Our dealers who sell to shipyards keep asking for a welding robot that a welder can carry to the joint, because big sections can't come to a robot cell. So we want a six-axis collaborative welding arm with its torch, on a magnetic carrying base. One welder in gloves lifts it, under 20 kg all in, and it has to go through a 600 x 450 mm manhole. He sets it on level steel plate, clean or primed, leads the torch along the seam by hand, and lets it weld. Figure on 300 a year.

Ratings: 3 kg at the tool face, 730 mm reach from the shoulder axis to that face, 180°/s at every joint. The base and the tool face should turn at least 300° either way. The tool face is ISO 9409-1-50-4-M6. The torch is the usual air-cooled 350 A CO2 type with a 28 mm body and a 3 mm keyway. Our control cart feeds 48 V, 12.5 A for the motors and 1 A for controls. People work right beside it: if the torch gets bumped it stops, if the power fails the arm stays up, and no stop may tip or slide the base. Keep welding current out of the arm. Apart from the torch hose and a short lead at the tool, I don't want cables along the outside where they snag and burn. Dust, spatter and splashes are normal, so IP54.

This is a premium tool. Buyers pay for one that keeps working, but we still have to earn on it, so don't gold-plate. Dealers do the repairs, and their fitters must be able to change electronics on site with hand tools. We're a machine shop with a few fitters. Any tooling has to pay for itself at a few hundred arms a year, and nobody here has time for hand-fitting.

The designer's answer:

## What the shoulder has to lift

The worst case is the arm stretched level, with 3 kg at the tool face on top of the torch. The 3 kg alone gives 3 × 9.81 × 0.73 = 21.5 N m at the shoulder. With links and torch I estimate 63 N m, to be confirmed by weighing.

180°/s is 30 rpm, so a 100:1 gear runs its motor at 3,000 rpm.

| Axis | Holds, level | Rated / peak | Gear, motor |
|---|---|---|---|
| J1 base | no weight | 64 / 107 N m | size 20, 300 W |
| J2 shoulder | about 63 N m | 64 / 107 | size 20, 300 W |
| J3 elbow | about 33 N m | 38 / 70 | size 17, 175 W |
| J4 roll | about 6.5 N m | 8 / 28 | size 14, 60 W |
| J5 bend | about 6 N m | 8 / 28 | size 14, 60 W |
| J6 tool | under 1 N m | 8 / 28 | size 14, 60 W |

J5 follows from 3 × 9.81 × 0.10 + 1.5 × 9.81 × 0.2 = 5.9 N m. Hose pull comes on top and needs a test. J2 has almost no continuous margin, but a larger gear would add weight to a machine that is carried.

The gears' crossed roller bearings carry the tilting moment. Their moment rating must be confirmed with the supplier. The upper arm is a Ø69 tube with 3.5 mm walls. At J2's peak its plain section sees 107,000 / 11,200 = 9.6 MPa, so casting and stiffness set the wall.

## Choices that shape the arm

| Question | Chosen | Loses, and why |
|---|---|---|
| Forearm | S-shaped pipe, 96 mm offset | Straight pipe: J6 would run 96 mm beside J4, and each roll would swing the torch round that circle |
| Shoulder gear | size 20 | Size 17 with its 175 W motor gives 38 N m against 63 |
| Brake | sprung pin and slipping star | Friction disc brake: its coil must hold off the full clamping spring all day; the pin's coil holds with 0.5 W |
| Housings | sand cast | Milling: a 98 × 94 × 107 mm block weighs 2.7 kg before a 3.5 mm shell is cut from it. Die casting: 300 to 600 a year of each shape won't repay a die |
| Wiring | through hollow joints | Outside loops snag, and spatter burns them |

The links are 286, 344 and 100 mm, which makes 730 mm. The upper arm stands 117 mm beside J1, and the elbow brings the forearm back to 6 mm from J1's plane.

## Holding on to the plate

Four 680 N switchable magnets stand 206 × 168 mm apart. Tipping over the short way, two of them resist with 2 × 680 × 0.168 = 228 N m on clean plate. On primer I expect about 170.

Against turning, a friction of 0.15 gives 4 × 680 × 0.133 × 0.15 = 54 N m. The controller therefore keeps normal moves and stops under 75 N m of tipping and 35 N m about J1, and the torch under 1 m/s.

The plate hangs 5 mm over the work, clear of spatter and wire ends. The handles stand outboard, clear of the magnet knobs. Their windows are 130 mm wide, because a broad hand in a welding glove takes about 95 + 20 = 115 mm. Handles no longer than the 100 mm between their posts would leave 76 mm, which is 39 too few. The brackets therefore widen toward the handles.

## A brake that slips before the base does

When power fails, a spring lifts a Ø5 pin between the four teeth of a star on the motor shaft. At 3,000 rpm a gap passes in about 3.5 ms, and the pin needs about 2.4.

A dead stop would break something, so the star slips between two linings. At J2 the spring presses with 85 N: 2 × 0.4 × 85 × 0.0133 × 100 = 90 N m at the joint. That is above the 63 N m load and below the gear's 107 N m peak. J3 slips at 48 N m. J1 lifts nothing and takes the wrists' 20 N spring, so it slips at 21 N m.

Wear eases these springs. J2's loses 85 / (3.2 - 1.5) = 50 N per mm, so after about 0.5 mm of lining wear it slips at the 63 N m load. So at every start J2's and J3's motors load their raised pins with 70 and 37 N m at the joint, the arm's weight counted in. J2's brake loses 53 N m per mm, so it fails this test after (90 - 70) / 53 = 0.38 mm. If a star slips, the arm may only fold, slowly and with nobody under it, until its linings are changed, and with them the motor's encoder ring, which is glued on above.

The price is free travel. If the pin comes up under a tooth, the shaft can turn a whole pitch of 90° before the next tooth is caught, or 0.9° at the joint. From J2 alone the tool face may sink 12 mm at full reach before the tooth strikes. The star then slips until the fall is taken up: without gear friction 63 × 0.0157 / (90 - 63) = 0.037 rad, or 27 mm more, and 103 mm with linings worn to 70 N m.

## Wires, welding current and dirt

Six wires form a bundle of about Ø5. The lined bores are 8.5 mm in J1 to J3 and 6.5 mm in J4 to J6. Two supply pairs share 12.5 A, so each contact carries 6.3 A of its 8.5. Software limits protect the harness; there are no hard stops.

A 16 mm laminate disc separates torch and arm. Acetal plates and PPS bushes separate magnets and base. Rubber bands close the turning splits, with only a thin lip rubbing on an acetal ring. Foam gaskets seal the caps.

## Pieces and how they are made

| Pieces | Material | Process and what it asks |
|---|---|---|
| Six housings, four shapes | A356 | sand cast round one core; seats and rim milled |
| Upper arm, forearm pipe | A356 | sand cast; ends machined, and three holes drilled in the arm for its cable rail |
| Six caps, three shapes | PC-ABS V0 | injection moulded; drafted 2 mm walls |
| Foot, motor housings, bearing plates, flanges, teaching grip | 6061-T6 | turned, then drilled and milled |
| Base plate, handles, torch bracket | 6061-T6 | milled from plate |
| Rotor shafts, brake hubs, pins, guides | C45 | turned, running fits ground |
| Brake stars | C45 | laser cut, hardened |
| Joint bands, grommets | NBR | compression moulded |
| Gaskets; slide rings | foam; acetal | cut from sheet |
| Insulator | phenolic laminate | turned, drilled from both sides |

Gears, frameless motors, bearings, encoders, solenoids, magnets, tilt sensor, collision sensor and torch are bought. J1 and J2 share one drive module, but for J1's lighter brake spring, and J4 to J6 another.

## Building and repairing

Each module is built and run in on the bench. The brake hub is pressed on while the shaft's nose stands on an anvil, so no press force passes through the balls.

An empty housing is screwed to its neighbour through its slanted mouth, then takes its module from the output end. Boards and caps complete the arm. It is then bolted to the base, and grip and torch follow.

For a repair, three screws free a cap and three posts the board. The harness passes through the board, so its contacts must be unclicked from their plugs and a tie cut. That is slow, but the joint stays together.

## Check against the brief

| Target | Verdict |
|---|---|
| 3 kg | Missed once the hose pulls down with (64 - 63) / 0.73 = 1.4 N, to be tested: J2 uses about 63 of 64 N m with the load's centre at the tool face, before any hose pull. Buyer to say whether the 3 kg includes the torch's 1.5; J2 would then hold 63 - 1.5 × 9.81 × 0.73 = 52 N m |
| 730 mm reach | Met: 286 + 344 + 100 = 730 |
| 180°/s | Missed at full reach on the magnets: 1 m/s at the torch's tip, 1.04 m from the shoulder axis, is 55°/s; the drives themselves are sized for 180. Buyer to say whether 180°/s may be kept for moves with the torch's tip within 1 / 3.14 = 0.32 m of the joint's axis, and J5, whose axis is always 0.41 m from the tip, be held to 1 / 0.41 = 2.4 rad/s, or 140°/s; more would take heavier magnets |
| 300° at base and tool | Met by the joints, 360° either way; how far the torch hose lets them turn is to be tested |
| Under 20 kg | Open: 11 + 4.8 + 1.5 = 17.3 kg without the torch hose and supply cable, which leaves 2.7 kg for them; to be weighed |
| Lifted in gloves | Met by estimate: the handle window is 130 × 100 mm, for a gloved hand of about 95 + 20 = 115 mm; to be tried in gloves |
| 600 × 450 manhole | Base is 460 × 232 mm over its handles; the folded arm with torch and hose is to be tested |
| No tipping or sliding | Missed as long as the arm can work with a magnet off; with all four on, to be tested on primer, and with a dead board at speed, which may put about 125 N m on the base; normal stops hold by calculation on clean plate |
| Arm stays up without power | Open: linings that pass the test at the start hold 70 N m at J2 against 63, and 37 at J3 against 33, but from J2 alone the tool face may first sink 12 + 103 = 115 mm, and more if it was moving down. A higher test load must be worked out. With linings that fail it, the arm may sink while it folds |
| Stops when bumped | Collision sensor fitted; to be tested. It guards only the torch: the force of a link on a person must be worked out to ISO/TS 15066 |
| Torch led by hand | Grip and two buttons fitted; to be tested |
| Tool face, torch | Met in size: four M6 on Ø50, Ø31.5 recess, Ø6 dowel hole; Ø28 clamp, Ø3 key. The recess still needs its H7 tolerance |
| 48 V, 12.5 A | Met by estimate: J2 and J3 lifting at full speed take 500 of 600 W. The 1 A isn't shown: releasing the last brake takes 32 + 5 × 0.5 + 6 = 40.5 of 48 W with the tool socket, and the boards' draw must be added |
| Welding current kept out | Insulated at torch and magnets; to be tested |
| No cables along the outside | Met on the arm, except the hose and tool lead; missed on the base, where the tilt sensor's lead lies open |
| IP54 | To be tested |
| Electronics changed on site | To be tested: boards come out with hand tools and a contact extractor; a new encoder must be calibrated again |
| Cost at 300 a year | Not costed, nor is the payback of the moulds |
| No hand-fitting | Each output encoder ring is set on a feeler gauge; a trial build must show the rest |
| Keeps working | Not shown: the life of gears and twisting harness must be worked out |

The magnet knobs are neither sensed nor locked. With them off, the robot stands only when folded.

The model below still lacks three changes; the first holds up its release:

1. Give each magnet a sensor that keeps the motors off until it grips, and its knob a lock that opens only with the arm folded. To be worked out: how the sensor tells a firm grip from a weak one on primer, and what frees the lock. Both eat into the 2.7 kg left.
2. Cover the tilt sensor's lead across the base, and sleeve it to the supply cable. The lead passes 2 mm over a screw head beside the magnet, so the sensor must first be moved or turned to make room for a cover.
3. Give the tool flange's Ø31.5 recess its H7 tolerance.

design.py (build123d, millimetres) builds the pieces and their assembly, and ends with product, the parts list, where each made piece names the folder of its shop programs. Its other words: bodies: what moves as one, the first standing still; joins: how the copies of a body hold; cables: drawn only; order: each copy with the way it comes from, and how far; show: about six seconds of the product at work; stands: false if it is held, hung or bolted down; mounted: what a wall, door or bench holds; yearly: how many are made in a year; spec: the ratings, loads, sizes and flows of such a product; tools: tool points with their payload; tolerances: datums, sizes and fits that matter, by piece. Part 1 of 3:

FILE: design.py
"""Six-axis collaborative welding arm (3 kg, 730 mm) with its torch, on a magnetic carrying base."""
from collections import defaultdict
from dataclasses import dataclass
from functools import cache
from math import cos, radians, sin, tan

from build123d import *


# ---------------------------------------------------------------- sizes
SHOULDER_HEIGHT, UPPER_ARM, FOREARM, FLANGE_REACH = 145, 286, 344, 100
POSE = (-2, 18, 90, 0, 42, 0)  # J1 to J6, counted from the upright arm
LIMITS = (360, 360, 150, 360, 360, 360)  # each way; the controller stops J2, J3 and J5 sooner where a link or the torch would strike
SPEED, RATIO, PAYLOAD = 180, 100, 3

PITCH = {2: 0.4, 3: 0.5, 4: 0.7, 5: 0.8, 6: 1, 8: 1, 16: 1.5}  # M8 and M16 are the fine threads of sockets
CLEAR = {2: 2.4, 3: 3.4, 4: 4.5, 5: 5.5, 6: 6.6}
SUNK = 0.3
SINK = {d: 2.24 * d + 2 * SUNK for d in CLEAR}  # for ISO 10642 heads
LEAD_IN, EDGE, PLAY, PRESS, BEARING_PRESS, DOWEL_PLAY = 0.5, 0.3, 0.04, 0.02, 0.012, 0.03
SPIGOT_PLAY, BOND_PLAY = 0.01, 0.02  # of the fits that centre a wave generator or an encoder ring
DOWEL_D, DOWEL_L, PILOT_L = 3, 8, 3
BEARINGS = {"6700": (10, 15, 4), "6701": (12, 18, 4), "6802": (15, 24, 5), "6803": (17, 26, 5), "6804": (20, 32, 7)}  # bore, outside, width


@dataclass(frozen=True)
class Drive:
    """One size of drive module. z runs from the housing's end face toward the cap"""
    size: int  # strain wave gear
    gap: int  # housing to next link: the width of the black band
    flange_d: int
    case_pcd: int
    case_screws: int
    body_d: int
    race_l: int  # the output bearing's length in its seat
    cup_l: float  # of the flexspline
    out_d: int
    out_pcd: int
    out_screws: int
    pilot_d: int
    mate_t: int  # flange that is screwed to the output
    tube_bearing: str
    bearing: str
    stator_d: int
    rotor_d: int
    stack: int
    nest: float  # the coils reach so far round the front bearing's boss
    tie_l: int
    tie_angles: range
    watts: int
    rated: int  # N m: what the motor gives at 3000 rpm through a gear of 70% efficiency, within the gear's limit for average torque
    peak: int
    gear_grams: int
    motor_grams: int
    gear: str
    seal_w: int
    slip_n: int  # presses the brake star's linings: at a friction of 0.4 they hold 1.4 times the level arm with 3 kg, and slip under the gear's peak torque

    tube_d = property(lambda d: BEARINGS[d.tube_bearing][0])
    shaft_d = property(lambda d: BEARINGS[d.bearing][0])
    bearing_d = property(lambda d: BEARINGS[d.bearing][1])
    bearing_w = property(lambda d: BEARINGS[d.bearing][2])
    spline_d = property(lambda d: round(d.size * 2.54, 1))
    gear_l = property(lambda d: d.race_l + d.cup_l + CAN_SPIGOT)
    can_d = property(lambda d: d.stator_d + 2 * CAN_WALL)
    tie_pcd = property(lambda d: d.stator_d + CAN_WALL)
    floor = property(lambda d: d.seal_w - CAN_SPIGOT + CAN_LIP + d.bearing_w)
    stack_z = property(lambda d: d.floor - d.nest + 1 + WINDING)
    can_l = property(lambda d: d.stack_z + d.stack + WINDING + 2 + PLATE_SPIGOT)
    rear = property(lambda d: d.gear_l + d.can_l + PLATE_T)  # back of the bearing plate
    shaft_z = property(lambda d: d.gear_l - CAN_SPIGOT - 0.5 - CAM_W)
    seat_d = property(lambda d: d.shaft_d + 2.5)  # under the rotor


# J1 to J3 have long-cup gears of the CSG-20-100 and CSG-17-100 class, which bear 191 and 143 N m for a moment. From the output face they are
# 45.5 and 39.5 long. Their wave generators are rigid, without the 8 mm coupling hub that a stock unit carries behind its body
D20 = Drive(size=20, gap=6, flange_d=90, case_pcd=82, case_screws=12, body_d=74, race_l=7, cup_l=30.5, out_d=58, out_pcd=48, out_screws=16, pilot_d=32,
            mate_t=7, tube_bearing="6701", bearing="6804", stator_d=60, rotor_d=40, stack=18, nest=2.5, tie_l=50,
            tie_angles=range(22, 360, 45), watts=300, rated=64, peak=107, gear_grams=980, motor_grams=305, gear="high torque", seal_w=4, slip_n=85)
D17 = Drive(size=17, gap=6, flange_d=77, case_pcd=70, case_screws=8, body_d=63, race_l=5, cup_l=26.5, out_d=50, out_pcd=42, out_screws=10, pilot_d=28,
            mate_t=7, tube_bearing="6701", bearing="6803", stator_d=50, rotor_d=33, stack=15, nest=2.5, tie_l=45,
            tie_angles=range(30, 360, 60), watts=175, rated=38, peak=70, gear_grams=680, motor_grams=175, gear="high torque", seal_w=3, slip_n=45)
D14 = Drive(size=14, gap=8, flange_d=69, case_pcd=62, case_screws=6, body_d=55, race_l=4, cup_l=16, out_d=44, out_pcd=36, out_screws=8, pilot_d=24,
            mate_t=5, tube_bearing="6700", bearing="6802", stator_d=42, rotor_d=25, stack=10, nest=0, tie_l=40,
            tie_angles=range(80, 360, 120), watts=60, rated=8, peak=28, gear_grams=440, motor_grams=90, gear="standard", seal_w=3, slip_n=20)

# Inside every module
CAN_WALL, CAN_SPIGOT, CAN_LIP, WINDING, AIR_GAP = 6, 2, 1, 3, 0.5
CAM_W, SHAFT_FLAT, SHAFT_WALL, SHAFT_END, SLIDE_T = 7, 0.5, 2, 6, 0.5
PLATE_T, PLATE_SPIGOT, PLATE_LIP, PRELOAD_T = 6, 2, 1.5, 0.6
POST_ANGLES, POST_PCD = (60, 180, 300), 48
BRAKE_ANGLE, HEAD_ANGLE, PIN_RADIUS, LEG_SPAN, LEG_T, LEG_RADIUS = 120, 240, 20.5, 18, 2, 21
LEAD_RADIUS, LEAD_HOLE, LEAD_BORE, LEAD_GUARD, LEAD_RELIEF = 23.5, 5, 3.8, 5, 7
HUB_D, HUB_L, RING_SEAT, RING_D, RING_T, READ_GAP = 24, 11, 22, 28, 2, 0.7
RING_HUB_D, RING_HUB_L, RING_SCREW_Z, RING_SCREW_L, RING_SCREW_ANGLES = 18, 2.5, -1.1, 3, (45, 315)
STAR_Z, STAR_T, STAR_ROOT, STAR_D, STAR_TEETH, TOOTH_W = 2.5, 1.5, 32, 39, 4, 5
CLUTCH_BORE, CLUTCH_D, LINING_T, PRESSURE_T, HUB_FLATS = HUB_D + 0.3, 29, 0.5, 1, 22.4
SLIP_T, SLIP_FREE, SLIP_D, SLIP_STRIP, SLIP_WAVES, SPRUNG = 1.5, 3.2, 28.5, 0.45, 3, 0.4
PRESSURE_Z, PRESSURE_TRAVEL = STAR_Z + STAR_T + LINING_T, 1.5  # the ring can follow until both linings are gone, with 0.5 to spare
FLATS_Z, CLIP_Z = PRESSURE_Z - PRESSURE_TRAVEL, PRESSURE_Z + PRESSURE_T + SLIP_T
CLIP_D, CLIP_T, CLIP_GROOVE_D, CLIP_GROOVE_W = 27.3, 1.15, 22.9, 1.3  # a spiral ring without lugs, in a DIN 471 groove
GUIDE_D, GUIDE_HEAD, GUIDE_TOP, GUIDE_END, GUIDE_FLOOR, GUIDE_VENT = 7, 9, STAR_Z - 0.5, -PLATE_T - PLATE_SPIGOT, 1, 1.5
PIN_D, PIN_L, PIN_BORE, PIN_HEAD, PIN_EDGE, PIN_STROKE = 5, 8.5, 3.3, 1.5, 0.1, 2.2
SPRING_D, SPRING_WIRE, SPRING_COILS, SPRING_FREE = 3, 0.3, 10, 12  # 1.9 N on the released pin, 1 N on the raised one
SPRING_FITTED = GUIDE_TOP - PIN_HEAD - GUIDE_END - GUIDE_FLOOR
ROD_Z, ROD_D, ROD_HEAD_D, ROD_HEAD, PLUNGER_D, PLUNGER_TIP, PLUNGER_L, PLUNGER_CONE, RESIDUAL = GUIDE_TOP, 1.2, 2, 0.5, 5, 3.6, 8, 60, 0.1
SOLENOID_RADIUS = (STAR_D + ROD_HEAD_D) / 2 + 0.7  # outside the pin's axis, so that the rod and its head stand clear of the passing teeth
SOLENOID_Z, SOLENOID_W, SOLENOID_L, SOLENOID_H = ROD_Z + ROD_HEAD + PIN_STROKE, 10, 13, 12
POLE_Z = SOLENOID_Z + 4
TUBE_WALL, LINER_T = 1.5, 0.25
BOARD_Z, BOARD_T, BOARD_D, BOARD_FLAT, BOARD_BORE, BOARD_HOLE = 20, 1.6, 62, 26, 12, 3.2
OUTPUT_RING_Z = HUB_L + 2 * READ_GAP + BOARD_T
BUS_ANGLES, BUS_RADIUS, BUS_PLUG, WIRE_Z = (215, 120), 19, 7, 2.2  # on the board: the sockets toward the hollow shaft and toward the port
MOTOR_ANGLE, MOTOR_RADIUS = 272, 17.5
SIGNAL_SOCKETS, SIGNAL_PLUG = ((167, 14.6, 0), (0, 18.7, 16)), 2  # likewise: angle, radius, and how far aside
BRAKE_SOCKET, ENCODER_SOCKET = (194, 26.4), (248, 26)  # under the board, at the open side of the housing: angle and radius
PEG_D, PEG_BACK, PEG_SPAN, PIN_PITCH = 3, 4.6, 7.7, 3  # Molex Micro-Fit 3.0 right angle headers
PLUG_TRAVEL = 7  # their plugs slide so far over the board to mate
TIE_RADIUS, TIE_HOLES, TIE_HOLE, PAD_D, PAD_T = 20.3, 8, 2.8, 5, 2.5
GROMMET_LIP, GROMMET_T, GROMMET_WEB, GROMMET_PCD, GROMMET_ANGLES = 1, 0.8, 2, 4.6, range(30, 360, 60)
POWER_D, SIGNAL_D, PHASE_D = 1.5, 1.8, 1.2  # fine strands in thin ETFE: AWG 18, three of AWG 26 twisted, AWG 22
BUNDLE_PCD, BUNDLE_T = 3.2, 4.4  # the harness's six wires lie in a ring


@dataclass(frozen=True)
class Shell:
    """An elbow-shaped joint housing. The axes cross at the origin; the output faces -z, the port +x."""
    name: str
    d: int
    nose: int  # to the output end
    port: int  # to the port face
    crown: int  # to the top of the cap
    rim: int  # slant of the cap's rim
    drive: Drive
    mate: Drive  # whose output pattern the port has
    post: int  # between board and cap


SHOULDER = Shell("Shoulder", d=94, nose=60, port=51, crown=59, rim=44, drive=D20, mate=D20, post=6)
ELBOW = Shell("Elbow", d=80, nose=57, port=48, crown=50, rim=42, drive=D17, mate=D17, post=6)
ROLL = Shell("Roll", ELBOW.d, ELBOW.nose, ELBOW.port, ELBOW.crown, ELBOW.rim, drive=D14, mate=D17, post=20)
WRIST = Shell("Wrist", d=72, nose=50, port=38, crown=46, rim=40, drive=D14, mate=D14, post=8)
CAST_WALL, SEAT_L, SPOT_DEPTH, SPOT_MARGIN, CAST_FILLET = 3.5, 13, 1.5, 6.5, 2
FULLNESS, OVERRUN = 6, 4  # of the housings' bend: 2 would be a torus; the loft runs on past both faces
CAP_WALL, CAP_DRAFT, CORE_DRAFT, CAP_BOSS, CAP_RECESS, CAP_HOLE = 2, 0.6, 1.1, 9.2, 6.8, 3.6
GASKET_T, GASKET_GAP = 2.5, 1.7  # closed-cell EPDM foam, squeezed by a third
TONGUE_H, TONGUE_T, TONGUE_PLAY, LEDGE_T, RIM_DEPTH = 3.5, 1.5, 0.2, 4, 8  # the rim's tongue locates the cap and backs its gasket
TONGUE_INSET = CAP_WALL + TONGUE_PLAY
TONGUE_GAP, TONGUE_GAP_AT = 12, 31.5  # the board's corners pass through two gaps in the wrist's tongue
BAND_STRETCH, LIP_L, LIP_T, LIP_KNEE, LIP_PRESS = 0.8, 3, 0.9, 1.2, 0.4  # the bands grip their seats; only a lip bears on the slide ring, with about 20 N

ARM_OFFSET = SHOULDER.port + D20.gap + SHOULDER.nose
ELBOW_OFFSET = ARM_OFFSET - ELBOW.nose - D17.gap - ROLL.port
WRIST_OFFSET = WRIST.port + D14.gap + WRIST.nose

ARM_D, ARM_L, ARM_END, ARM_FLARE, ARM_BORE = 69, UPPER_ARM - SHOULDER.port - ELBOW.port, 9, 27, 22
RAIL_SCREWS, RAIL_ANGLE, RAIL_L, RAIL_W, RAIL_T = (121, 136, 151), 0, 46, 8, 5
TIE_SPAN, TIE_W, TIE_T = 15, 2.5, 1
RAIL_FACE = ((ARM_D / 2 - CAST_WALL) ** 2 - (RAIL_W / 2) ** 2) ** 0.5
HUB_FACE, HUB_COLLAR, SLEEVE_L = ROLL.nose + D14.gap, 10, 50
PIPE_D, PIPE_L = 71, FOREARM - WRIST.port - SLEEVE_L - HUB_FACE - HUB_COLLAR
PIPE_START, PIPE_BEND, PIPE_ANGLE = 24, 60, 50
SOCKET_D, SOCKET_L, PIPE_BAND, PIPE_SCREWS, PIPE_SCREW_Z, PIPE_DOWEL = 60, 12, 10, 8, 5.5, 2

FOOT_D, FOOT_NECK, FOOT_H, FOOT_RIM, FOOT_CONE, FOOT_BLEND = 128, 92, SHOULDER_HEIGHT - SHOULDER.nose - D20.gap, 18, 68, 25
FOOT_PCD, FOOT_SEAT, FOOT_BORE, RECESS_ROOT, RECESS_R, RECESS_ANGLE = 110, 15, 90, 48, 8.5, 56
INLET_Z, INLET_FACE, INLET_SPOT = 22, 57, 26  # the supply cable runs straight out under the handle bracket
EARTH_X, LUG_D, LUG_T, LUG_L, LUG_BARREL = -34, 8, 0.8, 13, 4.6  # the earth stud, inside the foot

BASE_L, BASE_W, BASE_T, BASE_Z, BASE_CORNER = 304, 232, 12, 5, 24  # the magnets hold the plate clear of spatter and wire ends
END_NOTCH, SIDE_NOTCH, NOTCH_R = (22, 50), (124, 13), 6.4
BASE_TOP, RISER_H = BASE_Z + BASE_T, 32
MAGNET_X, MAGNET_Y, MAGNET_D, MAGNET_SCREWS, MAGNET_EAR, MAGNET_TOP = 103, 84, 40, 52, 18, 10
ISOLATOR_L, ISOLATOR_W, ISOLATOR_T, ISOLATOR_SCREWS = 80, 50, 2, (34, 16)
MAGNET_AIR, BUSH_D, BUSH_FLANGE, BUSH_T = 2, 7, 12, 1  # with the isolator they keep the welding return out of the base
KNOB_D, KNOB_H, KNOB_STEM = 36, 21, 12
POST_X, POST_Y, POST_D, POST_H = 143, 50, 14, 63
BRACKET_T, HANDLE_X, HANDLE_L, HANDLE_H, HANDLE_W, HANDLE_SIDE, HANDLE_BAR, HANDLE_R = 8, 220, 154, 116, 20, 12, 8, 4.5  # round window corners
BOX_L, BOX_W, BOX_H, BOX_Y, BOX_SCREWS = 96, 37, 25, -84, 70  # the box before the foot
BOX_END, BOX_END_SCREWS, BOX_LAMP = 3, (8, 15), (-40, 14)

FLANGE_FACE, FLANGE_D, FLANGE_BORE, FACE_T = WRIST.nose + D14.gap, 68, 48, 10
FLANGE_L = FLANGE_REACH - FACE_T - FLANGE_FACE
FACE_D, FACE_PCD, FACE_RECESS, FACE_DOWEL, FACE_SCREW_PCD = 63, 50, 31.5, 6, 55  # ISO 9409-1-50-4-M6
FACE_TURN, FACE_RIM = 45, 4
TOOL_BOARD_D, TOOL_POST, TOOL_PLUG, TOOL_SOCKET_Z, LEAD_ANGLE, SIDE_SPOT, SIDE_FACE = 46, 10, 15, 21, 30, 13, 32.5
TOOL_BUS_ANGLE, TOOL_BUS_PLUG = 180, 2
TOOL_BUS_RADIUS = BUS_RADIUS - BUS_PLUG + TOOL_BUS_PLUG
GRIP_L, GRIP_BORE, GRIP_SEAT, BUTTON_Z, BUTTON_ANGLES, TEACH_LEAD = 44, 36, 7, 26, (240, 300), 4
GRIP_SCREW_ANGLES, GRIP_SCREWS = (90, 270), (15, 28)
SENSOR_D, SENSOR_L, SENSOR_PCD, SENSOR_NOSE, SENSOR_OUT_PCD = 68, 26, 56, 8, 44
INSULATOR_D, INSULATOR_T = 58, 16
POCKET_D, PLUG_T, STEM_DOWELS = 9.5, 4.5, [(6.5, 16.5), (-6.5, -16.5)]
BRACKET_Z = FLANGE_REACH + GRIP_L + SENSOR_L + SENSOR_NOSE + INSULATOR_T
STEM_T, STEM_W, STEM_FOOT, STEM_SCREWS = 20, 22, 40, 24
TORCH_AT, TORCH_ANGLE, TORCH_D, NECK_START, NECK_BEND, NECK_ANGLE, NOZZLE_L = (38, 254), 34, 28, 95, 120, 10, 62
CLAMP_D, CLAMP_L, CLAMP_FLAT, CLAMP_SLIT, CLAMP_SCREWS, CLAMP_LUG, CLAMP_SEAT = 50, 56, 23, 2, 28, 19.5, 9
TORCH_TAIL, HOSE_D = 80, 22
STEM_GRIPS, STEM_PLACES = (23, 13), (2, 20)  # the two screws that hold the clamp: metal under their heads, and where they enter it
CLAMP_DOWEL, CLAMP_KEY, KEY_L, KEY_DEPTH = 11, -20, 16, 1.5  # its two dowels; the long one also keys the torch


# ---------------------------------------------------------------- sketches and features
BELOW, ABOVE = (Align.CENTER, Align.CENTER, Align.MAX), (Align.CENTER, Align.CENTER, Align.MIN)


def polar(d, angles):
    return [(d / 2 * cos(radians(a)), d / 2 * sin(radians(a))) for a in angles]


def circle_of(d, count):
    """A screw circle that leaves the x axis free for dowel and cable."""
    return polar(d, [(k + 0.5) * 360 / count for k in range(count)])


def pair(span):
    return [(-span / 2, 0), (span / 2, 0)]


def beside(angles, radius, span):
    """Two places astride each of these rays."""
    return [tuple(Vector(radius, y).rotate(Axis.Z, angle))[:2] for angle in angles for y, _ in pair(span)]


def four(x, y):
    return [(-x, -y), (x, -y), (x, y), (-x, y)]


def top(z):
    return Plane.XY.offset(z)


def under(z):
    return Plane((0, 0, z), x_dir=(1, 0, 0), z_dir=(0, 0, -1))


def side(angle, radius, z):
    """A face on the side of a round piece, looking outward."""
    (x, y), = polar(2, [angle])
    return Plane((radius * x, radius * y, z), x_dir=(0, 0, 1), z_dir=(x, y, 0))


def chamfered(profile):
    """The corners (r, z) of a turned profile; a third number chamfers that corner."""
    points = []
    for k, (r, z, *size) in enumerate(profile):
        here = Vector(r, z)
        ends = [Vector(*profile[n % len(profile)][:2]) for n in (k - 1, k + 1)]
        points += [here + (end - here).normalized() * size[0] for end in ends] if size else [here]
    return [(p.X, p.Y) for p in points]


def half_section(profile):
    with BuildSketch(Plane.XZ) as sketch:
        with BuildLine():
            Polyline(*chamfered(profile), close=True)
        make_face()
    return sketch.sketch


def ring_profile(bore, d, length, edge=EDGE, z=0):
    corners = [(bore / 2, z), (d / 2, z), (d / 2, z + length), (bore / 2, z + length)]
    return [(*c, edge) if edge and c[0] else c for c in corners]


@dataclass
class Holes:
    """Holes that enter a face. kind: "drill", "ream" or "tap"; head: a counterbore (d, depth); sink: a countersink's diameter."""
    face: Plane
    at: list
    d: float
    depth: float
    kind: str = "drill"
    blind: bool = False
    head: tuple = ()
    sink: float = 0

    @property
    def pilot(self):
        """The drill that goes first: its diameter and full depth."""
        if self.kind == "tap":
            return self.d - PITCH[self.d], self.depth + 3 * PITCH[self.d] * self.blind
        return (round(self.d - 0.2, 1), self.depth + self.blind) if self.kind == "ream" else (self.d, self.depth)

    def seats(self, lift=0):
        """Where each screw's head bears."""
        down = self.head[1] if self.head else SUNK if self.sink else 0
        return [self.face.location * Pos(x, y, lift - down) for x, y in self.at]

    def threads(self):
        return [thread(self.d, self.face.from_local_coords((x, y, 0)), self.face.from_local_coords((x, y, -self.depth))) for x, y in self.at]


def thread(d, start, end, male=False):
    return {"male": male, "d": d, "pitch": PITCH[d], "from": list(start), "to": list(end)}


def hole_section(h):
    r, (pilot, depth) = h.d / 2, h.pilot
    mouth = [(h.head[0] / 2, 0), (h.head[0] / 2, -h.head[1]), (r, -h.head[1])] if h.head else [(h.sink / 2 + EDGE, EDGE), (r, r - h.sink / 2)] if h.sink else [(r, 0)]
    floor = [(pilot / 2, -h.depth), (pilot / 2, -depth), (0, -depth - 0.3 * pilot)] if h.blind else [(0, -h.depth)]
    return half_section([(0, mouth[0][1]), *mouth, (r, -h.depth), *floor])


def drill(*groups):
    """Cuts these holes in the piece being built."""
    for h in groups:
        hole = revolve(hole_section(h), Axis.Z, mode=Mode.PRIVATE)
        with Locations(*[h.face.location * Pos(x, y) for x, y in h.at]):
            add(hole, mode=Mode.SUBTRACT)


def turned(profile, *holes):
    """A turned piece with its holes."""
    with BuildPart() as piece:
        revolve(half_section(profile), Axis.Z)
        drill(*holes)
    return piece.part


def dowel_holes(face, at, d=DOWEL_D):
    """The holes that dowels are pressed into, to half their length."""
    return Holes(face, at, d, DOWEL_L / 2, "ream", True)


def locating_holes(face, at, d=DOWEL_D, depth=DOWEL_L / 2):
    """The holes that slip over such dowels."""
    return Holes(face, at, d + DOWEL_PLAY, depth + 0.5, "ream", True)


def flange_holes(d, face):
    """The screws through a flange that sits on a gear's output, and the dowel that is pressed into it."""
    return [Holes(face, circle_of(d.out_pcd, d.out_screws), CLEAR[3], d.mate_t), dowel_holes(face, [(-d.out_pcd / 2, 0)])]


def output_holes(d, face, depth, blind=False):
    """The threads that such a flange is screwed to, and the hole that its dowel slips into."""
    return [Holes(face, circle_of(d.out_pcd, d.out_screws), 3, depth, "tap", blind), locating_holes(face, [(-d.out_pcd / 2, 0)])]


# ---------------------------------------------------------------- housings and caps
@cache
def bend(d, nose, port):
    """The housing's flowing quarter turn: ellipses on planes that fan about its inner corner."""
    a, b = port + OVERRUN, nose + OVERRUN
    with BuildPart() as body:
        for angle in range(0, 91, 6):
            c, s = cos(radians(angle)), sin(radians(angle))
            full = (c ** FULLNESS + s ** FULLNESS) ** (-1 / FULLNESS)
            with BuildSketch(Plane((a - a * full * c, 0, b * full * s - b), x_dir=(-c, 0, s), z_dir=(s, 0, c))):
                Circle(1)
                scale(by=(full * d / 2, d / 2, 1))
        loft()
    return body.part


def rim_plane(s):
    """The slanted split between housing and cap; it runs out at the top of the port."""
    c, n = cos(radians(s.rim)), sin(radians(s.rim))
    return Plane((0, 0, s.d / 2 * (1 - n / c)), x_dir=(c, 0, n), z_dir=(-n, 0, c))


def port_face(s):
    return side(0, s.port, 0)


def housing_wedge(s, stock=0, tongue=0):
    """The three machined faces seen from the side: output end, port and rim."""
    slope, x, z = tan(radians(s.rim)), s.port + stock, -s.nose - stock
    rise = rim_plane(s).origin.Z + (stock + tongue) / cos(radians(s.rim))
    return half_section([((z - rise) / slope, z), (x, z), (x, x * slope + rise)])


@cache
def cap_outline(s, inset=0, height=GASKET_GAP):
    """The cap's section at this height over the rim, so far inside its skin, laid flat."""
    plane = rim_plane(s).offset(height)
    with BuildPart():
        revolve(cap_section(s, inset), Axis.Z)
        outline = section(section_by=plane)
    return plane.to_local_coords(outline)


@cache
def rim_outline(s, inset):
    """What stays so far inside the cap's skin over the tongue's whole height."""
    with BuildSketch() as sketch:
        add(cap_outline(s, inset))
        add(cap_outline(s, inset, TONGUE_H), mode=Mode.INTERSECT)
    return sketch.sketch


def tongue_start(s):
    """Tongue and ledge stop short of the rim's low end: there the barrel's wall is the land, and the driver passes to the port's screws."""
    return -0.39 * s.d


def tongue_outline(s):
    with BuildSketch() as sketch:
        add(rim_outline(s, TONGUE_INSET))
        split(bisect_by=Plane.YZ.offset(tongue_start(s)))
    return sketch.sketch


@cache
def housing_room(s):
    """The cored room behind the gear's seat, the port's flange and the rim's ledge"""
    with BuildPart() as room:
        add(bend(s.d - 2 * CAST_WALL, s.nose, s.port))
        split(bisect_by=top(SEAT_L - s.nose))
        split(bisect_by=port_face(s).offset(-s.mate.mate_t - SPOT_DEPTH), keep=Keep.BOTTOM)
        fillet(room.faces().filter_by(GeomType.PLANE).edges(), CAST_FILLET)
        for turn in (45, -45):  # each end of the ledge stands square to the wall
            with Locations(rim_plane(s).location * Pos(-0.11 * s.d, 0, -LEDGE_T) * Rot(0, 0, turn)):
                Box(2 * s.d, 2 * s.d, s.d, align=(Align.MIN, Align.CENTER, Align.MIN), mode=Mode.SUBTRACT)
    return room.part


def seat_holes(s):
    d, face = s.drive, under(-s.nose)
    return [Holes(face, circle_of(d.case_pcd, d.case_screws), 3, 7.5, "tap", True), dowel_holes(face, [(d.case_pcd / 2, 0)])]


def make_housing(s):
    inside, pilot, seat, spot = -s.mate.mate_t, s.mate.pilot_d / 2, s.drive.body_d / 2, (s.mate.out_pcd + SPOT_MARGIN) / 2
    rim = rim_plane(s)
    with BuildPart() as housing:
        add(bend(s.d, s.nose, s.port))
        extrude(housing_wedge(s), s.d, both=True, mode=Mode.INTERSECT)
        extrude(rim * cap_outline(s), RIM_DEPTH, -rim.z_dir)  # the flanks run out flush with the cap
        split(bisect_by=port_face(s), keep=Keep.BOTTOM)
        add(housing_room(s), mode=Mode.SUBTRACT)
        extrude(rim * tongue_outline(s), TONGUE_H, rim.z_dir)
        extrude(rim.offset(TONGUE_H) * rim_outline(s, TONGUE_INSET + TONGUE_T), TONGUE_H + LEDGE_T + 1, -rim.z_dir, mode=Mode.SUBTRACT)
        if s is WRIST:
            with Locations(rim.location * Pos(TONGUE_GAP_AT, 0, 0)):
                Box(TONGUE_GAP, s.d, 2 * TONGUE_H, align=ABOVE, mode=Mode.SUBTRACT)
        gear_seat = [(0, 0), (seat + LEAD_IN, 0), (seat, LEAD_IN), (seat, SEAT_L + 1), (0, SEAT_L + 1)]
        revolve(Pos(0, 0, -s.nose) * half_section(gear_seat), Axis.Z, mode=Mode.SUBTRACT)
        port_seat = [(0, 0), (pilot + LEAD_IN, 0), (pilot, -LEAD_IN), (pilot, inside), (spot, inside), (spot, inside - 3), (0, inside - 3)]
        revolve(port_face(s) * half_section(port_seat), Axis.X, mode=Mode.SUBTRACT)
        drill(*seat_holes(s), *flange_holes(s.mate, port_face(s)))
    return housing.part


def cap_section(s, wall=0):
    """Drafted skirt, rounded shoulder and shallow dome."""
    r, dome, lean = s.d / 2 - 0.2 - wall, 1.5 * s.d, tan(radians(CORE_DRAFT if wall else CAP_DRAFT))
    with BuildSketch(Plane.XZ) as sketch:
        Polygon((0, -s.nose), (r + s.nose * lean, -s.nose), (r - s.d * lean, s.d), (0, s.d), align=None)
        with Locations((0, s.crown - dome)):
            Circle(dome - wall, mode=Mode.INTERSECT)
        fillet(sketch.vertices().sort_by(Axis.X)[-2], 0.25 * s.d - wall)
    return sketch.sketch


def cap_seat(s):
    """The height at which the cap's bosses stand on their posts."""
    return s.drive.rear + BOARD_Z + BOARD_T + s.post - s.nose


def cap_room(s):
    with BuildPart() as room:
        revolve(cap_section(s, CAP_WALL), Axis.Z)
        with Locations(*[(x, y, cap_seat(s)) for x, y in polar(POST_PCD, POST_ANGLES)]):
            Cone(CAP_BOSS / 2, CAP_BOSS / 2 + 20 * tan(radians(1)), 20, align=ABOVE, mode=Mode.SUBTRACT)
        fillet(room.edges().filter_by(GeomType.BSPLINE), CAP_WALL / 4)
    return room.part


def cap_screw_holes(s):
    r, recess = CAP_HOLE / 2, CAP_RECESS / 2
    with BuildPart() as holes:
        with BuildSketch(Plane.XZ, mode=Mode.PRIVATE) as section:
            Polygon((0, 0), (r, 0), (r, CAP_WALL), (recess, CAP_WALL), (recess + 0.3, 16), (0, 16), align=None)
            fillet(section.vertices().sort_by(Axis.X)[-2], CAP_WALL / 4)
        hole = revolve(section.sketch, Axis.Z, mode=Mode.PRIVATE)
        with Locations(*[(x, y, cap_seat(s)) for x, y in polar(POST_PCD, POST_ANGLES)]):
            add(hole)
    return holes.part


def make_cap(s):
    with BuildPart() as cap:
        revolve(cap_section(s), Axis.Z)
        add(cap_room(s), mode=Mode.SUBTRACT)
        add(cap_screw_holes(s), mode=Mode.SUBTRACT)
        split(bisect_by=rim_plane(s).offset(GASKET_GAP))
    return cap.part


def make_cap_gasket(s):
    """It lies under the cap's wall, on the milled land outside the tongue."""
    with BuildPart() as gasket:
        extrude(cap_outline(s), GASKET_T, (0, 0, 1))
        extrude(cap_outline(s, TONGUE_INSET - TONGUE_PLAY / 2), GASKET_T, (0, 0, 1), mode=Mode.SUBTRACT)
    return gasket.part


def make_band(s):
    """Its edge is a thin skirt, which bends in under the gear's flange as it is pressed."""
    bore, r, width = (s.drive.flange_d - BAND_STRETCH) / 2, s.d / 2, s.drive.gap - SLIDE_T
    lip = [(r - LIP_T, LIP_L), (r - LIP_T, LIP_KNEE + 0.1), (r - LIP_T - 1, -LIP_PRESS), (r - LIP_T, -LIP_PRESS), (r, LIP_KNEE - 0.1)]
    return turned([(bore, width), (bore, LIP_L), *lip, (r, width)])


def make_pipe_band():
    return turned(ring_profile(D14.flange_d - BAND_STRETCH, WRIST.d, PIPE_BAND, 0))


def make_slide_ring(s):
    return turned(ring_profile(s.drive.out_d + 0.5, s.d - 0.5, SLIDE_T, 0))


# ---------------------------------------------------------------- foot, upper arm, forearm
def foot_profile():
    ceiling = FOOT_H - D20.mate_t
    return [(FOOT_BORE / 2, 0, 1), (FOOT_D / 2, 0, 1), (FOOT_D / 2, FOOT_RIM), (FOOT_NECK / 2, FOOT_CONE), (FOOT_NECK / 2, FOOT_H, LEAD_IN),
            (D20.pilot_d / 2, FOOT_H, LEAD_IN), (D20.pilot_d / 2, ceiling, LEAD_IN), (FOOT_NECK / 2 - 4, ceiling, 2), (FOOT_NECK / 2 - 4, 60), (FOOT_BORE / 2, 50)]


def foot_holes():
    """Gear screws and dowel, base bolts, base dowels, inlet socket."""
    return [*flange_holes(D20, top(FOOT_H)), Holes(under(0), circle_of(FOOT_PCD, 4), CLEAR[6], FOOT_SEAT),
            Holes(under(0), polar(FOOT_PCD, (90, 270)), 5 + DOWEL_PLAY, 7, "ream", True),
            Holes(side(180, FOOT_D / 2, INLET_Z), [(0, 0)], 16, 21, "tap", head=(INLET_SPOT, FOOT_D / 2 - INLET_FACE))]


def earth_thread():
    """Its seat, the bolts' seats and all threads are masked when the foot is anodised."""
    return Holes(under(FOOT_H - D20.mate_t), [(EARTH_X, 0)], 4, D20.mate_t, "tap")


def make_earth_lug():
    with BuildPart() as lug:
        with BuildSketch():
            Circle(LUG_D / 2)
            Rectangle(LUG_BARREL - 1, LUG_L, align=(Align.CENTER, Align.MIN))
            Circle(CLEAR[4] / 2, mode=Mode.SUBTRACT)
        extrude(amount=LUG_T)
        with BuildSketch(Plane.XZ.offset(-LUG_L)):
            with Locations((0, LUG_BARREL / 2 + 0.2)):
                Circle(LUG_BARREL / 2)
                Circle(POWER_D + 0.1, mode=Mode.SUBTRACT)
        extrude(amount=LUG_L / 2)
    return lug.part


def make_lock_washer():
    return turned(ring_profile(4.3, LUG_D, LUG_T, 0))


def foot_recess():
    """A bolt recess seen from above: a vee with a round root."""
    apex = RECESS_ROOT + RECESS_R - RECESS_R / sin(radians(RECESS_ANGLE))
    far = FOOT_D / 2 + 24
    spread = (far - apex) * tan(radians(RECESS_ANGLE))
    with BuildSketch(top(FOOT_SEAT)) as sketch:
        Polygon((apex, 0), (far, -spread), (far, spread), align=None)
        fillet(sketch.vertices(), RECESS_R)
    return sketch.sketch


def make_foot():
    with BuildPart() as foot:
        revolve(half_section(foot_profile()), Axis.Z)
        fillet(foot.edges().filter_by(GeomType.CIRCLE).filter_by_position(Axis.Z, FOOT_CONE - 1, FOOT_CONE + 1), FOOT_BLEND)
        for angle in range(45, 360, 90):
            extrude(Rot(0, 0, angle) * foot_recess(), FOOT_H, mode=Mode.SUBTRACT)
        drill(*foot_holes(), earth_thread())
    return foot.part


def arm_section(wall=0, start=0, end=ARM_L):
    """The upper arm: a tube that flares into a collar at each end."""
    low, mid, high = SHOULDER.d / 2 - 0.5 - wall, ARM_D / 2 - wall, ELBOW.d / 2 - wall
    collar, flare = ARM_END + 3 - wall / 2, ARM_FLARE + 3 - wall / 2
    with BuildSketch(Plane.XZ) as sketch:
        with BuildLine():
            Polyline((high, ARM_L - collar), (high, end), (0, end), (0, start), (low, start), (low, collar))
            Spline((low, collar), (mid, flare + 4), tangents=[(0, 1), (0, 1)])
            Line((mid, flare + 4), (mid, ARM_L - flare))
            Spline((mid, ARM_L - flare), (high, ARM_L - collar), tangents=[(0, 1), (0, 1)])
        make_face()
        if wall:
            fillet([v for v in sketch.vertices() if v.X > 1 and round(v.Y) in (start, end)], 1)
    return sketch.sketch


def arm_ends():
    return [(D20, under(0)), (D17, top(ARM_L))]


def rail_holes():
    return [Holes(side(RAIL_ANGLE, ARM_D / 2, z), [(0, 0)], CLEAR[3], CAST_WALL + 1, sink=SINK[3]) for z in RAIL_SCREWS]


def make_upper_arm():
    with BuildPart() as arm:
        revolve(arm_section(), Axis.Z)
        revolve(arm_section(CAST_WALL, ARM_END, ARM_L - ARM_END), Axis.Z, mode=Mode.SUBTRACT)
        for d, face in arm_ends():
            pilot = (d.pilot_d - PLAY) / 2
            revolve(face * half_section([(0, 0), (pilot, 0), (pilot, PILOT_L, LEAD_IN), (0, PILOT_L)]), Axis.Z)
            revolve(face * half_section(ring_profile(d.flange_d, 2 * d.flange_d, SLIDE_T - d.gap, 0)), Axis.Z, mode=Mode.SUBTRACT)  # band seat
            drill(*output_holes(d, face, ARM_END))
        Cylinder(ARM_BORE / 2, 3 * ARM_L, mode=Mode.SUBTRACT)
        drill(*rail_holes())
    return arm.part


def cable_rail_holes():
    return [Holes(under(0), [(z - RAIL_SCREWS[1], 0) for z in RAIL_SCREWS], 3, RAIL_T, "tap"),
            Holes(side(90, RAIL_W / 2, RAIL_T / 2), [(0, x) for x, _ in pair(TIE_SPAN)], TIE_HOLE, RAIL_W)]


def make_cable_rail():
    """The harness is tied to this rail inside the upper arm"""
    with BuildPart() as rail:
        with BuildSketch():
            RectangleRounded(RAIL_L, RAIL_W, 2)
        extrude(amount=RAIL_T)
        drill(*cable_rail_holes())
    return rail.part


def make_cable_tie(width, low, high, corner):
    """It passes through the rail or a board, and round the harness. Its head is left off"""
    with BuildPart() as tie:
        with BuildSketch(Plane.YZ):
            with Locations((0, (low + high) / 2)):
                RectangleRounded(width + 2 * TIE_T, high - low + 2 * TIE_T, corner + TIE_T)
                RectangleRounded(width, high - low, corner, mode=Mode.SUBTRACT)
        extrude(amount=TIE_W / 2, both=True)
    return tie.part


def pipe_body(d, start=0, end=PIPE_L):
    """A round bar along the forearm's S."""
    knee = PIPE_START + PIPE_BEND * tan(radians(PIPE_ANGLE / 2))
    with BuildPart() as body:
        with BuildLine(Plane.XZ):
            FilletPolyline((0, start), (0, knee), (WRIST_OFFSET, knee + WRIST_OFFSET / tan(radians(PIPE_ANGLE))), (WRIST_OFFSET, end), radius=PIPE_BEND)
        with BuildSketch(top(start)):
            Circle(d / 2)
        sweep()
    return body.part


def pipe_room():
    with BuildPart() as room:
        add(pipe_body(PIPE_D - 2 * CAST_WALL, SOCKET_L + 1, PIPE_L - SOCKET_L - 1))
        fillet(room.faces().filter_by(GeomType.PLANE).edges(), CAST_FILLET + 0.5)
    return room.part


def pipe_ends():
    return [under(0), Plane((WRIST_OFFSET, 0, PIPE_L), x_dir=(1, 0, 0), z_dir=(0, 0, 1))]


def radial_faces(d, z):
    return [side((k + 0.5) * 360 / PIPE_SCREWS, d / 2, z) for k in range(PIPE_SCREWS)]


def pipe_holes(end):
    return [Holes(Plane(end.location * face.location), [(0, 0)], CLEAR[3], 5.5, sink=SINK[3]) for face in radial_faces(D14.flange_d, -PIPE_SCREW_Z)]


def pipe_dowel(face, holes=dowel_holes):
    """It clocks the pipe to hub and sleeve."""
    return holes(face, [((SOCKET_D + D14.flange_d) / 4, 0)], PIPE_DOWEL)


def make_forearm_pipe():
    r = SOCKET_D / 2
    with BuildPart() as pipe:
        add(pipe_body(PIPE_D))
        add(pipe_room(), mode=Mode.SUBTRACT)
        for end in pipe_ends():
            axis = Axis(end.origin, end.z_dir)
            revolve(end * half_section([(0, 0), (r + LEAD_IN, 0), (r, -LEAD_IN), (r, -SOCKET_L - 2), (0, -SOCKET_L - 2)]), axis, mode=Mode.SUBTRACT)
            revolve(end * half_section(ring_profile(D14.flange_d, PIPE_D + 4, -PIPE_BAND, 0)), axis, mode=Mode.SUBTRACT)  # band seat
            drill(*pipe_holes(end), pipe_dowel(end, locating_holes))
    return pipe.part


def spigot_holes(z):
    return [Holes(face, [(0, 0)], 3, 6, "tap") for face in radial_faces(SOCKET_D, z + PIPE_SCREW_Z)]


def spigot_profile(z):
    """The end that enters the forearm pipe, from the pipe's face at z round to the inside."""
    r = (SOCKET_D - PLAY) / 2
    return [(r, z), (r, z + SOCKET_L, LEAD_IN), (SOCKET_D / 2 - 5, z + SOCKET_L, LEAD_IN)]


def forearm_hub_profile():
    return [(D14.pilot_d / 2, 0, LEAD_IN), (ROLL.d / 2 - 1, 0, LEAD_IN), (ROLL.d / 2 - 1, 4), (PIPE_D / 2 + 0.5, HUB_COLLAR), *spigot_profile(HUB_COLLAR),
            (SOCKET_D / 2 - 5, D14.mate_t, 1), (D14.pilot_d / 2, D14.mate_t, LEAD_IN)]


def make_forearm_hub():
    return turned(forearm_hub_profile(), *flange_holes(D14, under(0)), *spigot_holes(HUB_COLLAR), pipe_dowel(top(HUB_COLLAR)))


def forearm_sleeve_profile():
    pilot, bore, floor = (D14.pilot_d - PLAY) / 2, 9, 8
    return [(bore, -PILOT_L, LEAD_IN), (pilot, -PILOT_L, LEAD_IN), (pilot, 0), (D14.flange_d / 2, 0, EDGE), (D14.flange_d / 2, D14.gap - SLIDE_T),
            (PIPE_D / 2, D14.gap - SLIDE_T, EDGE), (PIPE_D / 2, SLEEVE_L, EDGE), *spigot_profile(SLEEVE_L), (SOCKET_D / 2 - 5, floor, 1), (bore, floor, LEAD_IN)]


def forearm_sleeve_holes():
    return output_holes(D14, under(0), 8)


def make_forearm_sleeve():
    return turned(forearm_sleeve_profile(), *forearm_sleeve_holes(), *spigot_holes(SLEEVE_L), pipe_dowel(top(SLEEVE_L)))


# ---------------------------------------------------------------- drive modules
def case_holes(d):
    t = d.gap - 2 * SLIDE_T
    return Holes(under(-t), circle_of(d.case_pcd, d.case_screws), CLEAR[3], t, head=(5.9, 3))


def raceway(d, gap):
    """The vee in which the crossed rollers run."""
    r, z, depth = d.out_d / 2 + gap, (d.race_l - d.gap) / 2 + 1, d.size / 5
    return [(r, z - depth), (r + depth, z), (r, z + depth)]


def make_output_bearing_outer(d):
    front, r, body = 2 * SLIDE_T - d.gap, d.out_d / 2 + 0.05, d.body_d / 2 - 0.01
    with BuildPart() as ring:
        revolve(half_section([(r, front), (d.flange_d / 2, front, EDGE), (d.flange_d / 2, 0), (body, 0), (body, d.race_l, LEAD_IN), (r, d.race_l),
                              *raceway(d, 0.05)[::-1]]), Axis.Z)
        drill(case_holes(d))
        with BuildSketch():  # the body centres it, the dowel only clocks it
            with Locations((d.case_pcd / 2, 0)):
                SlotCenterToCenter(0.8, DOWEL_D + 0.02)
        extrude(amount=front, mode=Mode.SUBTRACT)
    return ring.part


def gear_output_holes(d):
    return output_holes(d, under(-d.gap), 6.5, True)


def make_output_bearing_inner(d):
    """The gear's output. The cable tube is bonded in its bore, against a lip."""
    tip, r = -d.gap - PILOT_L, (d.tube_d + BOND_PLAY) / 2
    return turned([(r - 1, tip, EDGE), (d.pilot_d / 2 - 0.01, tip, LEAD_IN), (d.pilot_d / 2 - 0.01, -d.gap), (d.out_d / 2, -d.gap), *raceway(d, 0),
                   (d.out_d / 2, d.race_l - 0.5), (r, d.race_l - 0.5, LEAD_IN), (r, tip + 1), (r - 1, tip + 1)], *gear_output_holes(d))


def tie_threads(d):
    return Holes(top(d.gear_l), polar(d.tie_pcd, d.tie_angles), 3, 9.5, "tap", True)


def make_circular_spline(d):
    teeth, recess, outside = d.spline_d / 2 + 0.1, d.gear_l - CAN_SPIGOT - 0.3, d.body_d / 2 - LEAD_IN
    return turned([(teeth + 2, d.race_l), (outside, d.race_l), (outside, d.gear_l, LEAD_IN), (d.stator_d / 2, d.gear_l, EDGE), (d.stator_d / 2, recess),
                   (teeth, recess), (teeth, d.shaft_z), (teeth + 2, d.shaft_z)], tie_threads(d))


def make_flexspline(d):
    r, z, bore = d.spline_d / 2, d.race_l - 0.5, d.tube_d / 2 + 0.5
    return turned([(bore, z), (bore + 6, z), (bore + 6, z + 1.5), (r, z + 1.5, 0.6), (r, d.shaft_z + CAM_W), (r - 0.6, d.shaft_z + CAM_W),
                   (r - 0.6, z + 2.1, 0.3), (bore + 6, z + 2.1), (bore + 6, z + 3), (bore, z + 3)])


def shaft_flat(d):
    return (d.shaft_d - 1) / 2 - SHAFT_FLAT


def make_wave_generator(d):
    r = d.spline_d / 2 - 0.7
    with BuildPart() as cam:
        revolve(half_section(ring_profile(0, 2 * r, CAM_W)), Axis.Z)
        for z in (0, CAM_W - 1.5):  # between the races of its thin ball bearing
            revolve(half_section(ring_profile(2 * r - 8, 2 * r - 2.5, 1.5, 0, z)), Axis.Z, mode=Mode.SUBTRACT)
        with BuildSketch():
            Circle((d.shaft_d - 1 + BOND_PLAY) / 2)
            split(bisect_by=Plane.YZ.offset(shaft_flat(d) + PLAY / 2), keep=Keep.BOTTOM)
        extrude(amount=CAM_W, mode=Mode.SUBTRACT)
    return cam.part


def make_stator(d):
    bore, r = d.rotor_d / 2 + AIR_GAP, (d.stator_d - PLAY) / 2
    with BuildPart() as stator:
        revolve(half_section(ring_profile(2 * bore, 2 * r, d.stack)), Axis.Z)
        with BuildSketch(top(-WINDING)):  # twelve tooth coils
            with PolarLocations((bore + r - 1.5) / 2, 12):
                RectangleRounded(r - bore - 2.5, bore / 2, 1.2)
        extrude(amount=d.stack + 2 * WINDING)
    return stator.part


def make_rotor(d):
    with BuildPart() as rotor:
        revolve(half_section(ring_profile(d.seat_d + PLAY, d.rotor_d, d.stack)), Axis.Z)
        with PolarLocations(d.rotor_d / 2, 10):  # gaps between the ten magnets
            Box(3, 1, d.stack, align=ABOVE, mode=Mode.SUBTRACT)
    return rotor.part


def motor_housing_profile(d):
    spigot, seat, bore, seal = (d.stator_d - SPIGOT_PLAY) / 2, (d.bearing_d - BEARING_PRESS) / 2, d.stator_d / 2, d.shaft_d / 2 + 3
    seal_end, bearing_z = d.seal_w - CAN_SPIGOT, d.floor - d.bearing_w
    return [(seal, -CAN_SPIGOT, EDGE), (spigot, -CAN_SPIGOT, EDGE), (spigot, 0), (d.can_d / 2, 0, EDGE), (d.can_d / 2, d.can_l, EDGE),
            (bore, d.can_l, LEAD_IN), (bore, d.stack_z), (bore - 1, d.stack_z), (bore - 1, d.floor), (seat, d.floor, EDGE), (seat, bearing_z),
            (seal - 0.5, bearing_z), (seal - 0.5, seal_end), (seal, seal_end)]


def motor_housing_holes(d):
    return [Holes(top(d.can_l), polar(d.tie_pcd, d.tie_angles), CLEAR[3], d.can_l)]


def scallops(d):
    """Angle, radius, width and depth of the slots for the motor's wires and the brake pin's guide, where the wall would stand under them."""
    both = ((0, LEAD_RADIUS, LEAD_HOLE, LEAD_RELIEF), (BRAKE_ANGLE, PIN_RADIUS, GUIDE_D + 1, PLATE_SPIGOT + 0.5))
    return [(angle, radius, width, depth) for angle, radius, width, depth in both if d.stator_d < 2 * radius + width]


def coil_groove(d):
    """Its inner and outer diameter."""
    return d.rotor_d - 2, d.stator_d - 2


def make_motor_housing(d):
    with BuildPart() as housing:
        revolve(half_section(motor_housing_profile(d)), Axis.Z)
        if d.nest:
            revolve(half_section(ring_profile(*coil_groove(d), -d.nest, 0, d.floor)), Axis.Z, mode=Mode.SUBTRACT)
        for angle, radius, width, depth in scallops(d):
            with BuildSketch(top(d.can_l)):
                with PolarLocations(radius - width / 2, 1, angle):
                    SlotCenterToCenter(width, width)
            extrude(amount=-depth, mode=Mode.SUBTRACT)
        drill(*motor_housing_holes(d))
    return housing.part


def bearing_plate_profile(d):
    spigot, seat, front = (d.stator_d - SPIGOT_PLAY) / 2, d.bearing_d / 2, -PLATE_T - PLATE_SPIGOT
    return [(seat, front, EDGE), (spigot, front, EDGE), (spigot, -PLATE_T), (d.can_d / 2, -PLATE_T, EDGE), (d.can_d / 2, 0, EDGE),
            (seat - 1.5, 0, EDGE), (seat - 1.5, -PLATE_LIP), (seat, -PLATE_LIP)]


def legs(angle):
    """The two screws of the solenoid or of the read head."""
    return beside([angle], LEG_RADIUS, LEG_SPAN)


def bearing_plate_holes(d):
    """Tie screws, board posts, solenoid and read head, the brake pin's guide, motor lead."""
    face, t = top(0), PLATE_T + PLATE_SPIGOT
    return [Holes(face, polar(d.tie_pcd, d.tie_angles), CLEAR[3], PLATE_T), Holes(face, polar(POST_PCD, POST_ANGLES), 3, t, "tap"),
            Holes(face, legs(BRAKE_ANGLE) + legs(HEAD_ANGLE), 2, t, "tap"),
            Holes(face, polar(2 * PIN_RADIUS, [BRAKE_ANGLE]), GUIDE_D, t, "ream"),
            Holes(face, [(LEAD_RADIUS, 0)], LEAD_HOLE, t)]


def make_bearing_plate(d):
    return turned(bearing_plate_profile(d), *bearing_plate_holes(d))


def rear_bearing_z(d):
    return d.can_l + PLATE_T - PLATE_LIP - PRELOAD_T - d.bearing_w

def rotor_shaft_profile(d, grinding=0):
    bore, r, seat = d.shaft_d / 2 - SHAFT_WALL, d.shaft_d / 2 + grinding, d.seat_d / 2
    nose, front, back = r - 0.5, d.shaft_z - d.gear_l, d.can_l + PLATE_T + SHAFT_END
    return [(bore, front, EDGE), (nose, front, EDGE + grinding), (nose, front + CAM_W), (r, front + CAM_W + 0.8), (r, d.floor), (seat, d.floor),
            (seat, d.stack_z - 1), (seat + 1, d.stack_z - 1), (seat + 1, d.stack_z), (seat, d.stack_z), (seat, rear_bearing_z(d), EDGE), (r, rear_bearing_z(d)),
            (r, back, LEAD_IN), (bore, back, EDGE)]


def make_rotor_shaft(d):
    with BuildPart() as shaft:
        revolve(half_section(rotor_shaft_profile(d)), Axis.Z)
        with Locations((shaft_flat(d) + 1, 0, d.shaft_z - d.gear_l)):  # drives the wave generator
            Box(2, d.shaft_d, CAM_W, align=ABOVE, mode=Mode.SUBTRACT)
    return shaft.part


def ball_row(number, play=0):
    bore, outside, width = BEARINGS[number]
    with BuildSketch(Plane.XZ) as sketch:
        with Locations(((bore + outside) / 4, width / 2)):
            Circle(0.14 * (outside - bore) + play)
    return sketch.sketch


def inner_ring_d(number):
    bore, outside, _ = BEARINGS[number]
    return bore + 0.32 * (outside - bore)


def make_bearing_inner(number):
    bore, _, width = BEARINGS[number]
    with BuildPart() as ring:
        revolve(half_section(ring_profile(bore, inner_ring_d(number), width)), Axis.Z)
        revolve(ball_row(number, 0.02), Axis.Z, mode=Mode.SUBTRACT)
    return ring.part


def make_bearing_outer(number):
    _, outside, width = BEARINGS[number]
    with BuildPart() as ring:
        revolve(half_section(ring_profile(inner_ring_d(number) + 0.2, outside, width)), Axis.Z)
        revolve(ball_row(number), Axis.Z)
    return ring.part


def make_preload_washer(d):
    return turned(ring_profile(d.bearing_d - 4.5, d.bearing_d - 0.5, PRELOAD_T + SPRUNG / 2, 0, -SPRUNG / 2))  # its waves are 2 high when free


def make_shaft_seal(d):
    r = d.shaft_d / 2
    return turned([(r - 0.1, 1.2), (r + 0.6, 1), (r + 1.2, 2), (r + 2.2, 2), (r + 2.2, 0), (r + 3.05, 0), (r + 3.05, d.seal_w, EDGE), (r + 0.8, d.seal_w)])


def brake_hub_profile(d, grinding=0):
    """Its front is pressed on the shaft. Its back holds the sealed bearing that centres the cable tube and shuts the gear's grease in."""
    _, outside, width = BEARINGS[d.tube_bearing]
    bore, seat, lip = (d.shaft_d - PRESS) / 2 - grinding, (outside + BOND_PLAY) / 2 - grinding, outside / 2 - 1.2
    nose, r, flange = -PLATE_LIP - PRELOAD_T, HUB_D / 2, STAR_Z - LINING_T
    return [(bore, nose, EDGE + grinding), (d.seat_d / 2, nose), (d.seat_d / 2, 0.7), (CLUTCH_D / 2, 0.7, EDGE), (CLUTCH_D / 2, flange), (r, flange), (r, HUB_L - RING_T),
            (RING_SEAT / 2, HUB_L - RING_T), (RING_SEAT / 2, HUB_L, EDGE), (seat, HUB_L, EDGE + grinding), (seat, HUB_L - width), (lip, HUB_L - width),
            (lip, SHAFT_END + 0.2), (bore, SHAFT_END + 0.2)]


def clip_groove_z():
    return CLIP_Z + CLIP_T - CLIP_GROOVE_W


def make_brake_hub(d):
    with BuildPart() as hub:
        revolve(half_section(brake_hub_profile(d)), Axis.Z)
        revolve(half_section(ring_profile(CLIP_GROOVE_D, HUB_D + 1, CLIP_GROOVE_W, 0, clip_groove_z())), Axis.Z, mode=Mode.SUBTRACT)
        with Locations(*[(x, 0, FLATS_Z) for x, _ in pair(HUB_FLATS + 2)]):  # they drive the pressure ring
            Box(2, HUB_D, HUB_L, align=ABOVE, mode=Mode.SUBTRACT)
    return hub.part


def make_brake_star():
    """It slips between its linings when the pin catches a tooth. At 3000 rpm a gap passes in 3.5 ms, and the pin rises in 2.4 ms."""
    with BuildPart() as star:
        with BuildSketch() as outline:
            with PolarLocations(STAR_ROOT / 2, STAR_TEETH):
                Rectangle(STAR_D - STAR_ROOT + 2, TOOTH_W)
            Circle(STAR_ROOT / 2)
            fillet([v for v in outline.vertices() if Vector(v).length < STAR_D / 2], 1.2)
            Circle(STAR_D / 2, mode=Mode.INTERSECT)
            Circle(CLUTCH_BORE / 2, mode=Mode.SUBTRACT)
        extrude(amount=STAR_T)
    return star.part


def make_brake_lining():
    return turned(ring_profile(CLUTCH_BORE, CLUTCH_D, LINING_T, 0))


def make_pressure_ring():
    with BuildPart() as ring:
        with BuildSketch():
            Circle(CLUTCH_D / 2)
            with BuildSketch(mode=Mode.SUBTRACT):
                Circle(CLUTCH_BORE / 2)
                Rectangle(HUB_FLATS + 0.2, CLUTCH_D, mode=Mode.INTERSECT)
        extrude(amount=PRESSURE_T)
    return ring.part


def make_slip_spring():
    low, high = (SLIP_STRIP - SPRUNG) / 2, SLIP_T - SLIP_STRIP / 2
    with BuildPart() as wave:
        for phase in range(0, 361, 30):
            with BuildSketch(Plane.XZ.rotated((0, 0, phase / SLIP_WAVES))):
                with Locations(((CLUTCH_BORE + SLIP_D) / 4, low + (high - low) * sin(radians(phase / 2)) ** 2)):
                    Rectangle((SLIP_D - CLUTCH_BORE) / 2, SLIP_STRIP)
        loft(ruled=True)
    with BuildPart() as spring:
        with PolarLocations(0, SLIP_WAVES):
            add(wave.part)
    return spring.part


def make_circlip():
    with BuildPart() as clip:
        revolve(half_section(ring_profile(CLIP_GROOVE_D, CLIP_D, CLIP_T, 0)), Axis.Z, 335)
    return clip.part


def pin_guide_profile(grinding=0):
    r, bore, floor = (GUIDE_D - BOND_PLAY) / 2 + grinding, PIN_D / 2 - grinding, GUIDE_END + GUIDE_FLOOR
    return [(GUIDE_VENT / 2, GUIDE_END), (r, GUIDE_END, EDGE + grinding), (r, 0), (GUIDE_HEAD / 2, 0), (GUIDE_HEAD / 2, GUIDE_TOP, EDGE),
            (bore, GUIDE_TOP, EDGE + grinding), (bore, floor), (GUIDE_VENT / 2, floor)]


def make_pin_guide():
    """A hardened cup. It holds 6 mm of the raised pin, up to 0.5 under the star; its vented floor keeps pin and spring from the winding.
    A tooth at full speed strikes with about 1 kN: 200 MPa on this bore, and 175 at most on the plate's."""
    return turned(pin_guide_profile())


def brake_pin_profile(grinding=0):
    r, end = (PIN_D - PLAY) / 2 + grinding, PIN_HEAD - PIN_L
    return [(0, 0), (PIN_BORE / 2, 0), (PIN_BORE / 2, end), (r, end, 2 * PIN_EDGE + grinding), (r, PIN_HEAD, PIN_EDGE + grinding), (0, PIN_HEAD)]


def make_brake_pin():
    """Powered, the solenoid's rod pushes it down into its guide; unpowered, the spring inside it lifts it between the teeth."""
    return turned(brake_pin_profile())


def make_brake_spring():
    return turned(ring_profile(SPRING_D - 2 * SPRING_WIRE, SPRING_D, SPRING_FITTED, 0))


def cone_and_barrel(d, z, length):
    """The section of the solenoid's plunger, or of the bore that it runs in."""
    rise = (d - PLUNGER_TIP) / 2 / tan(radians(PLUNGER_CONE / 2))
    return [(0, z), (PLUNGER_TIP / 2, z), (d / 2, z + rise), (d / 2, z + length), (0, z + length)]


def make_solenoid():
    """Frame, coil and, in the coil's lower end, the fixed pole with its hollow cone."""
    with BuildPart() as solenoid:
        with Locations((0, 0, SOLENOID_Z)):
            Box(SOLENOID_W, SOLENOID_L, SOLENOID_H, align=ABOVE)
            with Locations((0, 0, 1)):
                Box(SOLENOID_W, SOLENOID_L - 2, SOLENOID_H - 2, align=ABOVE, mode=Mode.SUBTRACT)
                Cylinder(SOLENOID_W / 2 - 0.1, SOLENOID_H - 2, align=ABOVE)
            Cylinder(ROD_D / 2 + 0.1, SOLENOID_H, align=ABOVE, mode=Mode.SUBTRACT)
        revolve(half_section(cone_and_barrel(PLUNGER_D + 0.1, POLE_Z, SOLENOID_H)), Axis.Z, mode=Mode.SUBTRACT)
        feet, screws = [(x - SOLENOID_RADIUS, y) for x, y in legs(0)], LEG_RADIUS - SOLENOID_RADIUS
        with Locations(*[(screws + 1, y) for y, _ in pair(SOLENOID_L - 1)]):  # the legs stand outside the star's sweep
            Box(4, 1, SOLENOID_Z, align=ABOVE)
        with Locations(*[(screws + 0.25, y) for y, _ in pair(LEG_SPAN - 1.5)]):
            Box(5.5, 5.5, LEG_T, align=ABOVE)
        drill(Holes(top(LEG_T), feet, CLEAR[2], LEG_T))
    return solenoid.part


def make_solenoid_plunger():
    """The coil draws it down into the pole's cone."""
    return turned(cone_and_barrel(PLUNGER_D, POLE_Z + RESIDUAL, PLUNGER_L))
